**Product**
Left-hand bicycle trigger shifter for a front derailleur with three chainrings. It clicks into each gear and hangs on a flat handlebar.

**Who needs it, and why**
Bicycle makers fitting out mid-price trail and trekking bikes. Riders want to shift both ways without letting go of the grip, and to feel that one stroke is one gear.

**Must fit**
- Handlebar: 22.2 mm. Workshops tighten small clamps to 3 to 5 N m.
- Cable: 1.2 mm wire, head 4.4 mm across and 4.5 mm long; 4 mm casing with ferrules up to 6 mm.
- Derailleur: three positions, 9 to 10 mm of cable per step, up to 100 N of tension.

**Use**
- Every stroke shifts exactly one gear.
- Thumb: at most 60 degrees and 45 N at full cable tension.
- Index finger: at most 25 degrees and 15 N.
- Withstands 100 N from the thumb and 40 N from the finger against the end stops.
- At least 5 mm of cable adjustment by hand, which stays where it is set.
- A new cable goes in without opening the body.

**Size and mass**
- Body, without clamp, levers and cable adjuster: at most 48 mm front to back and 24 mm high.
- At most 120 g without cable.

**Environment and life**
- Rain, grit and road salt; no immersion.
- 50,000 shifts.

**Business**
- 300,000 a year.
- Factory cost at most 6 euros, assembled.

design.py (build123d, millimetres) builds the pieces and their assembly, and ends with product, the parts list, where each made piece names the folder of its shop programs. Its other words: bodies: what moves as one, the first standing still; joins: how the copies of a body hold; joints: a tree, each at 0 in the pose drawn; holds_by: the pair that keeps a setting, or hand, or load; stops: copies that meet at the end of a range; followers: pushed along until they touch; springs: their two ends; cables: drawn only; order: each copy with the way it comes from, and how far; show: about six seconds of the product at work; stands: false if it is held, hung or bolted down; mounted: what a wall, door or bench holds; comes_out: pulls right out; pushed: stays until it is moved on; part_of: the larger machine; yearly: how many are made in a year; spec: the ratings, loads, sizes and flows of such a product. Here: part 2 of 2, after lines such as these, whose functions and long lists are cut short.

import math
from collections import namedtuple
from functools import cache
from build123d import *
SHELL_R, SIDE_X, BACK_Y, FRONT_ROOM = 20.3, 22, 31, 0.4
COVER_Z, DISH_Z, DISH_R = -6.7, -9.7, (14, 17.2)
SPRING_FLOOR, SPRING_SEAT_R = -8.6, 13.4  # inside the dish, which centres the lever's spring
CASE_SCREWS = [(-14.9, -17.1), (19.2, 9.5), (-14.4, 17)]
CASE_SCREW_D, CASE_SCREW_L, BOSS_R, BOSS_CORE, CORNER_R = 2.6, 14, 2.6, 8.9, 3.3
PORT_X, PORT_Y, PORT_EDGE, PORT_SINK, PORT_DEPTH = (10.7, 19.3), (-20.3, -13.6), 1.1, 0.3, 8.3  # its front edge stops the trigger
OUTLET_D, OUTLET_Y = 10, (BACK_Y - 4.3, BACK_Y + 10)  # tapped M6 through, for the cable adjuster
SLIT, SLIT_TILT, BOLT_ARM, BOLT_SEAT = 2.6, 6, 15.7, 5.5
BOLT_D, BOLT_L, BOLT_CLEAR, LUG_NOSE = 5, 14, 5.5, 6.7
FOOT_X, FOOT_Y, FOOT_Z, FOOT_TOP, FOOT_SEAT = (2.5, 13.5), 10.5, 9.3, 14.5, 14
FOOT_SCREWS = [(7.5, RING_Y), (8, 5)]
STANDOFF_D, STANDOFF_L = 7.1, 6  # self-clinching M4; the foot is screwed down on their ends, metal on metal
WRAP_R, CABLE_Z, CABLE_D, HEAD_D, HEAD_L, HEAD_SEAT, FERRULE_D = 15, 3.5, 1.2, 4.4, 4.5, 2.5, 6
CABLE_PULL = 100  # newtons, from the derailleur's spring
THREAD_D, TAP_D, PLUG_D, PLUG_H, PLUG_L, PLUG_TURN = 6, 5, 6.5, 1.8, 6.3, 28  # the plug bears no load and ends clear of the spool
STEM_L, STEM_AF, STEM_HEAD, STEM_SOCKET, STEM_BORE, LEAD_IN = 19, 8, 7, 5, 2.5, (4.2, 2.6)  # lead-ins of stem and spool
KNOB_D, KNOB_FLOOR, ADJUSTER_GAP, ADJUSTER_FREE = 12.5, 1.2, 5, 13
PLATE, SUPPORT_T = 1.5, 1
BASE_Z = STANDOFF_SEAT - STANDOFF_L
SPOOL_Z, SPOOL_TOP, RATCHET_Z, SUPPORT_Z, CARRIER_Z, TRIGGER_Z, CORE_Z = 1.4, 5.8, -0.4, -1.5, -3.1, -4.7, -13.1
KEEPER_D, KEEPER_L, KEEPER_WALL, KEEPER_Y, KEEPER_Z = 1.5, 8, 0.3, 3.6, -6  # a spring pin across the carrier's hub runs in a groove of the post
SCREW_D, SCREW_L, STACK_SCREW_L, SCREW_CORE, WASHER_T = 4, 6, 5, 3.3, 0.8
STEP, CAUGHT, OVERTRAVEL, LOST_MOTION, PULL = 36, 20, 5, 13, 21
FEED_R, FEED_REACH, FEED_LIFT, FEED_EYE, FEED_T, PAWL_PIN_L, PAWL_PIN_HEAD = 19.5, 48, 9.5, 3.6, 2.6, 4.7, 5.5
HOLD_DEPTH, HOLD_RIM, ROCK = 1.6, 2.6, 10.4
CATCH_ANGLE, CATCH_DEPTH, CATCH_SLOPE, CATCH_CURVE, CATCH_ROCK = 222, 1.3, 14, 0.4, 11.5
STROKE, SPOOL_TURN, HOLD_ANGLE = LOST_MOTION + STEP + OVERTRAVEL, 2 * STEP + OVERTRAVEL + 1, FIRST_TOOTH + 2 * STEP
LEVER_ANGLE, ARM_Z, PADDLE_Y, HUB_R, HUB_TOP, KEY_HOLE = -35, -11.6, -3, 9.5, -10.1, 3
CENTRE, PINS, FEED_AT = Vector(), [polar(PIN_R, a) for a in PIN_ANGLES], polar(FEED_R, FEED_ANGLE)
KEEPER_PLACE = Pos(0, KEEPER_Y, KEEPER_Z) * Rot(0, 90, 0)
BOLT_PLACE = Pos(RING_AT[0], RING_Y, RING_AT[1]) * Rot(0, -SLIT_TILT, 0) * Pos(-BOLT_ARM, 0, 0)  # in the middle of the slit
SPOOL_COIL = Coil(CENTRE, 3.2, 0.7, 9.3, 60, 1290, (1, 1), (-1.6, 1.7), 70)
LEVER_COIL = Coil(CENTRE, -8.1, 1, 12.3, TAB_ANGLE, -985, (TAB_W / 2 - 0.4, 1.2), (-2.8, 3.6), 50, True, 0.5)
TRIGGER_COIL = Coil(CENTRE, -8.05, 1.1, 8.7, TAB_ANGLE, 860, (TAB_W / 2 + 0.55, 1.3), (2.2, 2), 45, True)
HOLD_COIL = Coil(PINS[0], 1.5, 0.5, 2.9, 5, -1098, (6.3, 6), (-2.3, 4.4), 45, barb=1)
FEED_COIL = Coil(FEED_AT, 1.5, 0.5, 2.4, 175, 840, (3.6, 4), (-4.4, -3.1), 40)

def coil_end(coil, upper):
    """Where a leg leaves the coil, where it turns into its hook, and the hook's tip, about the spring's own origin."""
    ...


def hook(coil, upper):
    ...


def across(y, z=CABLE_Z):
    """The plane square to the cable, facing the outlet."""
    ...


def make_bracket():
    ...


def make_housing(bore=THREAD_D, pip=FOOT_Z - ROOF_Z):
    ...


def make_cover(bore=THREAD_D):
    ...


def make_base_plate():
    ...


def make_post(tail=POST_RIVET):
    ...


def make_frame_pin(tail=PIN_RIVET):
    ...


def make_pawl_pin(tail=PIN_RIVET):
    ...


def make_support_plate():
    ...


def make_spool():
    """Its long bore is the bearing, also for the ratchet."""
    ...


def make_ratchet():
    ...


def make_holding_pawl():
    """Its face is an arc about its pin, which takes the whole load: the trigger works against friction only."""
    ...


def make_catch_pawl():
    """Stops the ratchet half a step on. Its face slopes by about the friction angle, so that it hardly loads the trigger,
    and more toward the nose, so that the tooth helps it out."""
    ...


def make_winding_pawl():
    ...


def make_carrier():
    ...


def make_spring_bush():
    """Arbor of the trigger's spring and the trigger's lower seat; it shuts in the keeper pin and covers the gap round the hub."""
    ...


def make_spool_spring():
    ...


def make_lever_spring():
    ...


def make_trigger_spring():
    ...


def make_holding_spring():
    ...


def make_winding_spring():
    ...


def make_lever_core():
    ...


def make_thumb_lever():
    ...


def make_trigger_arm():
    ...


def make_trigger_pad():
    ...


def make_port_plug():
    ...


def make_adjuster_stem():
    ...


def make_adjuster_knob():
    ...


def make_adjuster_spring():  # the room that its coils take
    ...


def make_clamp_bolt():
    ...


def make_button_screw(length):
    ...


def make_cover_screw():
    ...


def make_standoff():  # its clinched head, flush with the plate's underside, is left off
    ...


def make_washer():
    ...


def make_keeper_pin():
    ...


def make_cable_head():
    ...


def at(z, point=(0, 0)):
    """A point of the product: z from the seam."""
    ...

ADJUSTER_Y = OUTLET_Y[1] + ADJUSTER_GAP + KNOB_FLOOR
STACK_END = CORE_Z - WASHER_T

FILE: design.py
if __name__ == "__main__":
    seam, over = Pos(at(0)), Rot(180, 0, 0)
    frame_pin, standoff, button_screw, cover_screw = make_frame_pin(), make_standoff(), make_button_screw(SCREW_L), make_cover_screw()
    assembly = Compound(children=[
        seam * make_bracket(),  # Bracket-1
        seam * BOLT_PLACE * Pos(0, 0, BOLT_SEAT) * make_clamp_bolt(),  # Clamp bolt-1
        *[Pos(at(FOOT_SEAT, p)) * button_screw for p in FOOT_SCREWS],  # Bracket screw
        seam * make_housing(),  # Housing-1
        seam * make_cover(),  # Cover-1
        *[Pos(at(COVER_Z, p)) * over * cover_screw for p in CASE_SCREWS],  # Cover screw
        seam * across(PORT_Y[0] + PORT_SINK).location * over * Rot(0, 0, PLUG_TURN) * make_port_plug(),  # Port plug-1
        Pos(at(BASE_Z)) * make_base_plate(),  # Base plate-1
        *[Pos(at(BASE_Z, p)) * standoff for p in FOOT_SCREWS],  # Standoff
        Pos(at(BASE_Z)) * make_post(),  # Post-1
        *[Pos(at(BASE_Z, p)) * frame_pin for p in PINS],  # Frame pin
        Pos(at(SUPPORT_Z)) * make_support_plate(),  # Support plate-1
        seam * make_spool(),  # Spool-1
        Pos(at(RATCHET_Z)) * make_ratchet(),  # Ratchet-1
        seam * across(HEAD_SEAT).location * make_cable_head(),  # Cable head-1
        Pos(at(RATCHET_Z, PINS[0])) * make_holding_pawl(),  # Holding pawl-1
        Pos(at(RATCHET_Z, PINS[1])) * make_catch_pawl(),  # Catch pawl-1
        Pos(at(CARRIER_Z)) * make_carrier(),  # Carrier-1
        seam * KEEPER_PLACE * make_keeper_pin(),  # Keeper pin-1
        Pos(at(SPRING_FLOOR)) * make_spring_bush(),  # Spring bush-1
        Pos(at(CARRIER_Z + PLATE, FEED_AT)) * over * make_pawl_pin(),  # Pawl pin-1
        Pos(at(SUPPORT_Z, FEED_AT)) * make_winding_pawl(),  # Winding pawl-1
        Pos(at(CORE_Z)) * Rot(0, 0, LEVER_ANGLE) * make_lever_core(),  # Lever core-1
        seam * Rot(0, 0, LEVER_ANGLE) * make_thumb_lever(),  # Thumb lever-1
        Pos(at(STACK_END)) * make_washer(),  # Washer-1
        Pos(at(STACK_END)) * over * make_button_screw(STACK_SCREW_L),  # Stack screw-1
        seam * make_trigger_arm(),  # Trigger arm-1
        seam * make_trigger_pad(),  # Trigger pad-1
        Pos(at(SPOOL_COIL.z)) * make_spool_spring(),  # Spool spring-1
        Pos(at(LEVER_COIL.z)) * make_lever_spring(),  # Lever spring-1
        Pos(at(TRIGGER_COIL.z)) * make_trigger_spring(),  # Trigger spring-1
        Pos(at(HOLD_COIL.z, HOLD_COIL.at)) * make_holding_spring(),  # Holding spring-1
        Pos(at(FEED_COIL.z, FEED_COIL.at)) * make_winding_spring(),  # Winding spring-1
        seam * across(ADJUSTER_Y).location * make_adjuster_stem(),  # Adjuster stem-1
        seam * across(ADJUSTER_Y).location * make_adjuster_knob(),  # Adjuster knob-1
        seam * across(OUTLET_Y[1]).location * make_adjuster_spring(),  # Adjuster spring-1
    ])


def made(name, material, finish, **more):
    return {name: {"folder": name.lower().replace(" ", "_"), "material": material, "finish": finish, **more}}


def m6(male, start, end):
    return [{"male": male, "d": THREAD_D, "pitch": 1, "from": start, "to": end}]


def sprung(name, coil, lower, upper):
    ends = [[body, at(coil.z + coil_end(coil, k)[2].Z, hook(coil, k))] for k, body in enumerate((lower, upper))]
    return {"copy": name, "from": ends[0], "to": ends[1]}


def hinge(name, on, moves, point, way, span, **more):
    return {"name": name, "type": "hinge", "on": on, "moves": moves, "at": at(0, point), "axis": [0, 0, way], "range": span, **more}


def put(*copies, way=(0, 0, -1), travel=30, **more):
    return {"put": list(copies), "from": list(way), "travel": travel, **more}


def shift_up(gear):
    """The thumb lever takes up its lost motion, winds a step and a little more, and goes home."""
    return [({"thumb": LOST_MOTION}, 0.25), ({"thumb": STROKE, "wind": gear * STEP + OVERTRAVEL}, 0.7),
            ({"thumb": STROKE - OVERTRAVEL, "wind": gear * STEP}, 0.15), ({"thumb": 0, "wind": gear * STEP}, 0.6)]


def shift_down(gear):
    """The spool runs back to the catch pawl as the trigger is pulled, and the rest of the step as it goes home."""
    return [({"release": PULL, "wind": (gear + 1) * STEP}, 0.5), ({"wind": gear * STEP + CAUGHT}, 0.15),
            ({"release": 0, "wind": gear * STEP + CAUGHT}, 0.45), ({"wind": gear * STEP}, 0.15)]


NYLON, CASE_STEEL, HEADING_STEEL, WIRE = "PA6-GF30", "case-hardening steel 16MnCr5", "cold-heading steel C10C", "stainless spring steel 301"
SCREW_COAT = "black zinc flake"  # ISO 10683, 480 h of salt spray
ABOVE, INBOARD, OUTBOARD = (0, 0, 1), (0, 1, 0), (0, -1, 0)
product = {
    "name": "Bicycle trigger shifter, left hand, three positions",
    "yearly": 300000,

    "pieces": {
        **made("Bracket", "aluminium A380", "#6f7890 paint"),
        **made("Housing", NYLON, "#555b73 plastic", threads=m6(False, [WRAP_R, OUTLET_Y[1], CABLE_Z], [WRAP_R, OUTLET_Y[0], CABLE_Z])),
        **made("Cover", NYLON, "#33354f plastic", threads=m6(False, [WRAP_R, PORT_Y[0], CABLE_Z], [WRAP_R, PORT_Y[1], CABLE_Z])),
        **made("Port plug", "aluminium 5052-H32", "#22232e paint", threads=m6(True, [0, 0, 0], [0, 0, -PLUG_L])),
        **made("Base plate", "structural steel S355", "zinc steel"),
        **made("Post", HEADING_STEEL, "zinc steel", set=True),
        **made("Frame pin", CASE_STEEL, "zinc steel", set=True),
        **made("Support plate", CASE_STEEL, "zinc steel"),
        **made("Spool", "acetal (POM)", "white plastic"),
        **made("Ratchet", CASE_STEEL, "zinc steel"),
        **made("Holding pawl", CASE_STEEL, "zinc steel"),
        **made("Catch pawl", CASE_STEEL, "zinc steel"),
        **made("Winding pawl", "sintered steel", "blackened steel"),
        **made("Carrier", "sintered steel", "blackened steel"),
        **made("Spring bush", "acetal (POM)", "black plastic"),
        **made("Pawl pin", HEADING_STEEL, "zinc steel", set=True),
        **made("Lever core", "steel C45", "zinc steel"),
        **made("Thumb lever", NYLON, "#33354f plastic"),
        **made("Trigger arm", CASE_STEEL, "#1f2033 paint"),
        **made("Trigger pad", NYLON, "#5d6885 plastic"),
        **made("Spool spring", WIRE, "stainless steel"),
        **made("Lever spring", WIRE, "stainless steel"),
        **made("Trigger spring", WIRE, "stainless steel"),
        **made("Holding spring", WIRE, "stainless steel"),
        **made("Winding spring", WIRE, "stainless steel"),
        **made("Adjuster stem", HEADING_STEEL, "zinc steel", threads=m6(True, [0, 0, -2], [0, 0, -STEM_L])),
        **made("Adjuster knob", NYLON, "#33354f plastic"),
        **made("Adjuster spring", "stainless steel 304", "stainless steel"),
        # The four screws with metric threads carry thread locker
        "Clamp bolt": {"bought": f"ISO4762 M{BOLT_D}x{BOLT_L}", "finish": SCREW_COAT},
        "Bracket screw": {"bought": f"ISO7380 M{SCREW_D}x{SCREW_L}", "finish": SCREW_COAT},
        "Cover screw": {"bought": f"TAPPING {CASE_SCREW_D}x{CASE_SCREW_L}", "finish": SCREW_COAT},
        "Stack screw": {"bought": f"ISO7380 M{SCREW_D}x{STACK_SCREW_L}", "finish": SCREW_COAT},
        "Keeper pin": {"bought": f"slotted spring pin ISO 8752 {KEEPER_D} x {KEEPER_L}, heavy duty",
                       "material": "spring steel", "finish": "oiled spring steel", "grams": 0.07},
        "Standoff": {"bought": f"STANDOFF M{SCREW_D}x{STANDOFF_L}"},
        "Washer": {"bought": f"ISO7089 M{SCREW_D}"},
        # Head and wire are one cable: the wire, clamped taut at the derailleur, keeps the head in its socket
        "Cable head": {"bought": "shift cable 1.2 x 2100, stainless, with its cast head 4.4 x 4.5", "material": "zinc", "finish": "zinc", "grams": 0.5},
    },
    "bodies": {
        "frame": [],
        # The winding spring rides with the lever, while its upper leg turns with the pawl
        "lever": ["Thumb lever-1", "Lever core-1", "Washer-1", "Stack screw-1", "Carrier-1", "Keeper pin-1", "Pawl pin-1", "Winding spring-1"],
        "trigger": ["Trigger arm-1", "Trigger pad-1"],
        "spool": ["Spool-1", "Ratchet-1", "Cable head-1"],
        "holding pawl": ["Holding pawl-1"],
        "catch pawl": ["Catch pawl-1"],
        "winding pawl": ["Winding pawl-1"],
        "adjuster": ["Adjuster stem-1", "Adjuster knob-1"],
    },
    "joins": [
        *[[pin, "Base plate-1", "stake"] for pin in ("Post-1", "Frame pin-1", "Frame pin-2")],
        *[[standoff, "Base plate-1", "press"] for standoff in ("Standoff-1", "Standoff-2")],
        ["Support plate-1", "Post-1", "press"],
        ["Pawl pin-1", "Carrier-1", "stake"],
        ["Keeper pin-1", "Carrier-1", "press"],
        ["Thumb lever-1", "Lever core-1", "overmould"],
        ["Trigger pad-1", "Trigger arm-1", "overmould"],
        ["Adjuster knob-1", "Adjuster stem-1", "overmould"],
    ],
    "joints": [
        # In top gear the spool's stop ends the thumb's stroke early
        hinge("thumb", "frame", "lever", CENTRE, -1, [0, STROKE]),
        hinge("release", "frame", "trigger", CENTRE, 1, [0, PULL]),
        hinge("wind", "frame", "spool", CENTRE, -1, [0, SPOOL_TURN]),
        hinge("hold", "frame", "holding pawl", PINS[0], 1, [0, ROCK]),
        hinge("catch", "frame", "catch pawl", PINS[1], 1, [-CATCH_ROCK, 0]),
        hinge("feed", "lever", "winding pawl", FEED_AT, 1, [-FEED_LIFT, 0]),
        # The spring presses for the first 8 turns; under casing load the thread locks itself
        {"name": "adjust", "type": "screw", "on": "frame", "moves": "adjuster", "at": at(CABLE_Z, (WRAP_R, ADJUSTER_Y)), "axis": INBOARD, "pitch": 1,
         "range": [0, 360 * math.ceil(STEM_L - ADJUSTER_GAP - KNOB_FLOOR)], "comes_out": True, "holds_by": ["Adjuster spring-1", "Adjuster knob-1"]},
    ],
    "stops": [
        {"joint": "thumb", "at": 0, "between": ["Carrier-1", "Support plate-1"]},
        {"joint": "thumb", "at": STROKE, "between": ["Carrier-1", "Frame pin-2"]},
        {"joint": "release", "at": 0, "between": ["Trigger arm-1", "Support plate-1"]},
        {"joint": "release", "at": PULL, "between": ["Trigger arm-1", "Cover-1"]},
        {"joint": "wind", "at": 0, "between": ["Spool-1", "Frame pin-1"]},
        {"joint": "wind", "at": SPOOL_TURN, "between": ["Ratchet-1", "Catch pawl-1"]},
    ],
    "followers": [
        {"joint": "feed", "between": ["Winding pawl-1", "Ratchet-1", "Support plate-1"], "toward": -1},
        {"joint": "wind", "between": ["Ratchet-1", "Winding pawl-1"], "pushed": True},
        {"joint": "hold", "between": ["Holding pawl-1", "Ratchet-1", "Trigger arm-1"], "toward": -1},
        {"joint": "catch", "between": ["Catch pawl-1", "Trigger arm-1"], "pushed": True},
    ],
    "springs": [
        sprung("Spool spring-1", SPOOL_COIL, "spool", "frame"),
        sprung("Lever spring-1", LEVER_COIL, "frame", "lever"),
        sprung("Trigger spring-1", TRIGGER_COIL, "frame", "trigger"),
        sprung("Holding spring-1", HOLD_COIL, "holding pawl", "frame"),
        sprung("Winding spring-1", FEED_COIL, "lever", "winding pawl"),
        {"copy": "Adjuster spring-1", "from": ["frame", at(CABLE_Z, (WRAP_R, OUTLET_Y[1]))], "to": ["adjuster", at(CABLE_Z, (WRAP_R, ADJUSTER_Y - KNOB_FLOOR))]},
    ],
    # The wire wraps in the spool's groove, and runs on in its casing to the derailleur
    "cables": [{"d": CABLE_D, "finish": "stainless steel",
                "through": [[body, at(CABLE_Z, (WRAP_R, y)), INBOARD] for body, y in (("spool", HEAD_SEAT - 1), ("frame", 5), ("frame", BACK_Y), ("frame", 70))]}],
    "order": [
        put("Base plate-1"),
        put("Standoff-1", "Standoff-2"),
        put("Post-1"),
        put("Spool spring-1"),
        put("Spool-1"),  # set on its spring's hook, wound up, and held while the frame pins are riveted in behind its stop
        put("Frame pin-1", "Frame pin-2"),
        {"group": "pawl", "steps": [put("Holding pawl-1"), put("Holding spring-1", way=INBOARD)]},
        put("@pawl"),  # the spring's free leg is wound up as its hook enters the base plate
        put("Ratchet-1"),
        put("Catch pawl-1"),
        put("Support plate-1"),
        {"group": "carrier", "steps": [put("Carrier-1"), put("Winding pawl-1", way=ABOVE), put("Winding spring-1", way=ABOVE), put("Pawl pin-1", way=ABOVE)]},
        put("@carrier"),
        put("Keeper pin-1", way=(-1, 0, 0)),
        {"group": "trigger", "steps": [put("Trigger arm-1"), put("Trigger pad-1", way=ABOVE)]},
        put("@trigger", travel=50),
        put("Spring bush-1"),
        put("Trigger spring-1"),  # each return spring is hooked in its lever, wound up, and let go behind the tab
        put("Lever spring-1"),
        put("Housing-1", way=ABOVE),
        put("Bracket-1", way=ABOVE),
        put("Bracket screw-1", "Bracket screw-2", way=ABOVE),
        put("Cover-1", travel=40),
        put("Cover screw-1", "Cover screw-2", "Cover screw-3"),
        {"group": "lever", "steps": [put("Lever core-1"), put("Thumb lever-1")]},
        put("@lever"),
        put("Washer-1"),
        put("Stack screw-1"),
        put("Adjuster spring-1", way=INBOARD),
        {"group": "adjuster", "steps": [put("Adjuster stem-1"), put("Adjuster knob-1", way=OUTBOARD)]},
        put("@adjuster", way=INBOARD),
        put("Clamp bolt-1", way=Vector(0, 0, 1).rotate(Axis.Y, -SLIT_TILT)),
        put("Cable head-1", way=OUTBOARD, travel=60),
        put("Port plug-1", way=OUTBOARD),
    ],
    "show": [{"move": move, "seconds": seconds} for move, seconds in [*shift_up(1), *shift_up(2), *shift_down(1), *shift_down(0)]],
    "stands": False,
    "mounted": ["Bracket-1"],
    "part_of": "bicycle",
    "spec": {"work": [{"drive": "thumb", "by": "finger", "out": "wind", "travel": STEP, "newtons": CABLE_PULL * WRAP_R}],
             "loads": [{"joint": "thumb", "newtons": 100}, {"joint": "release", "newtons": 40}]},
}
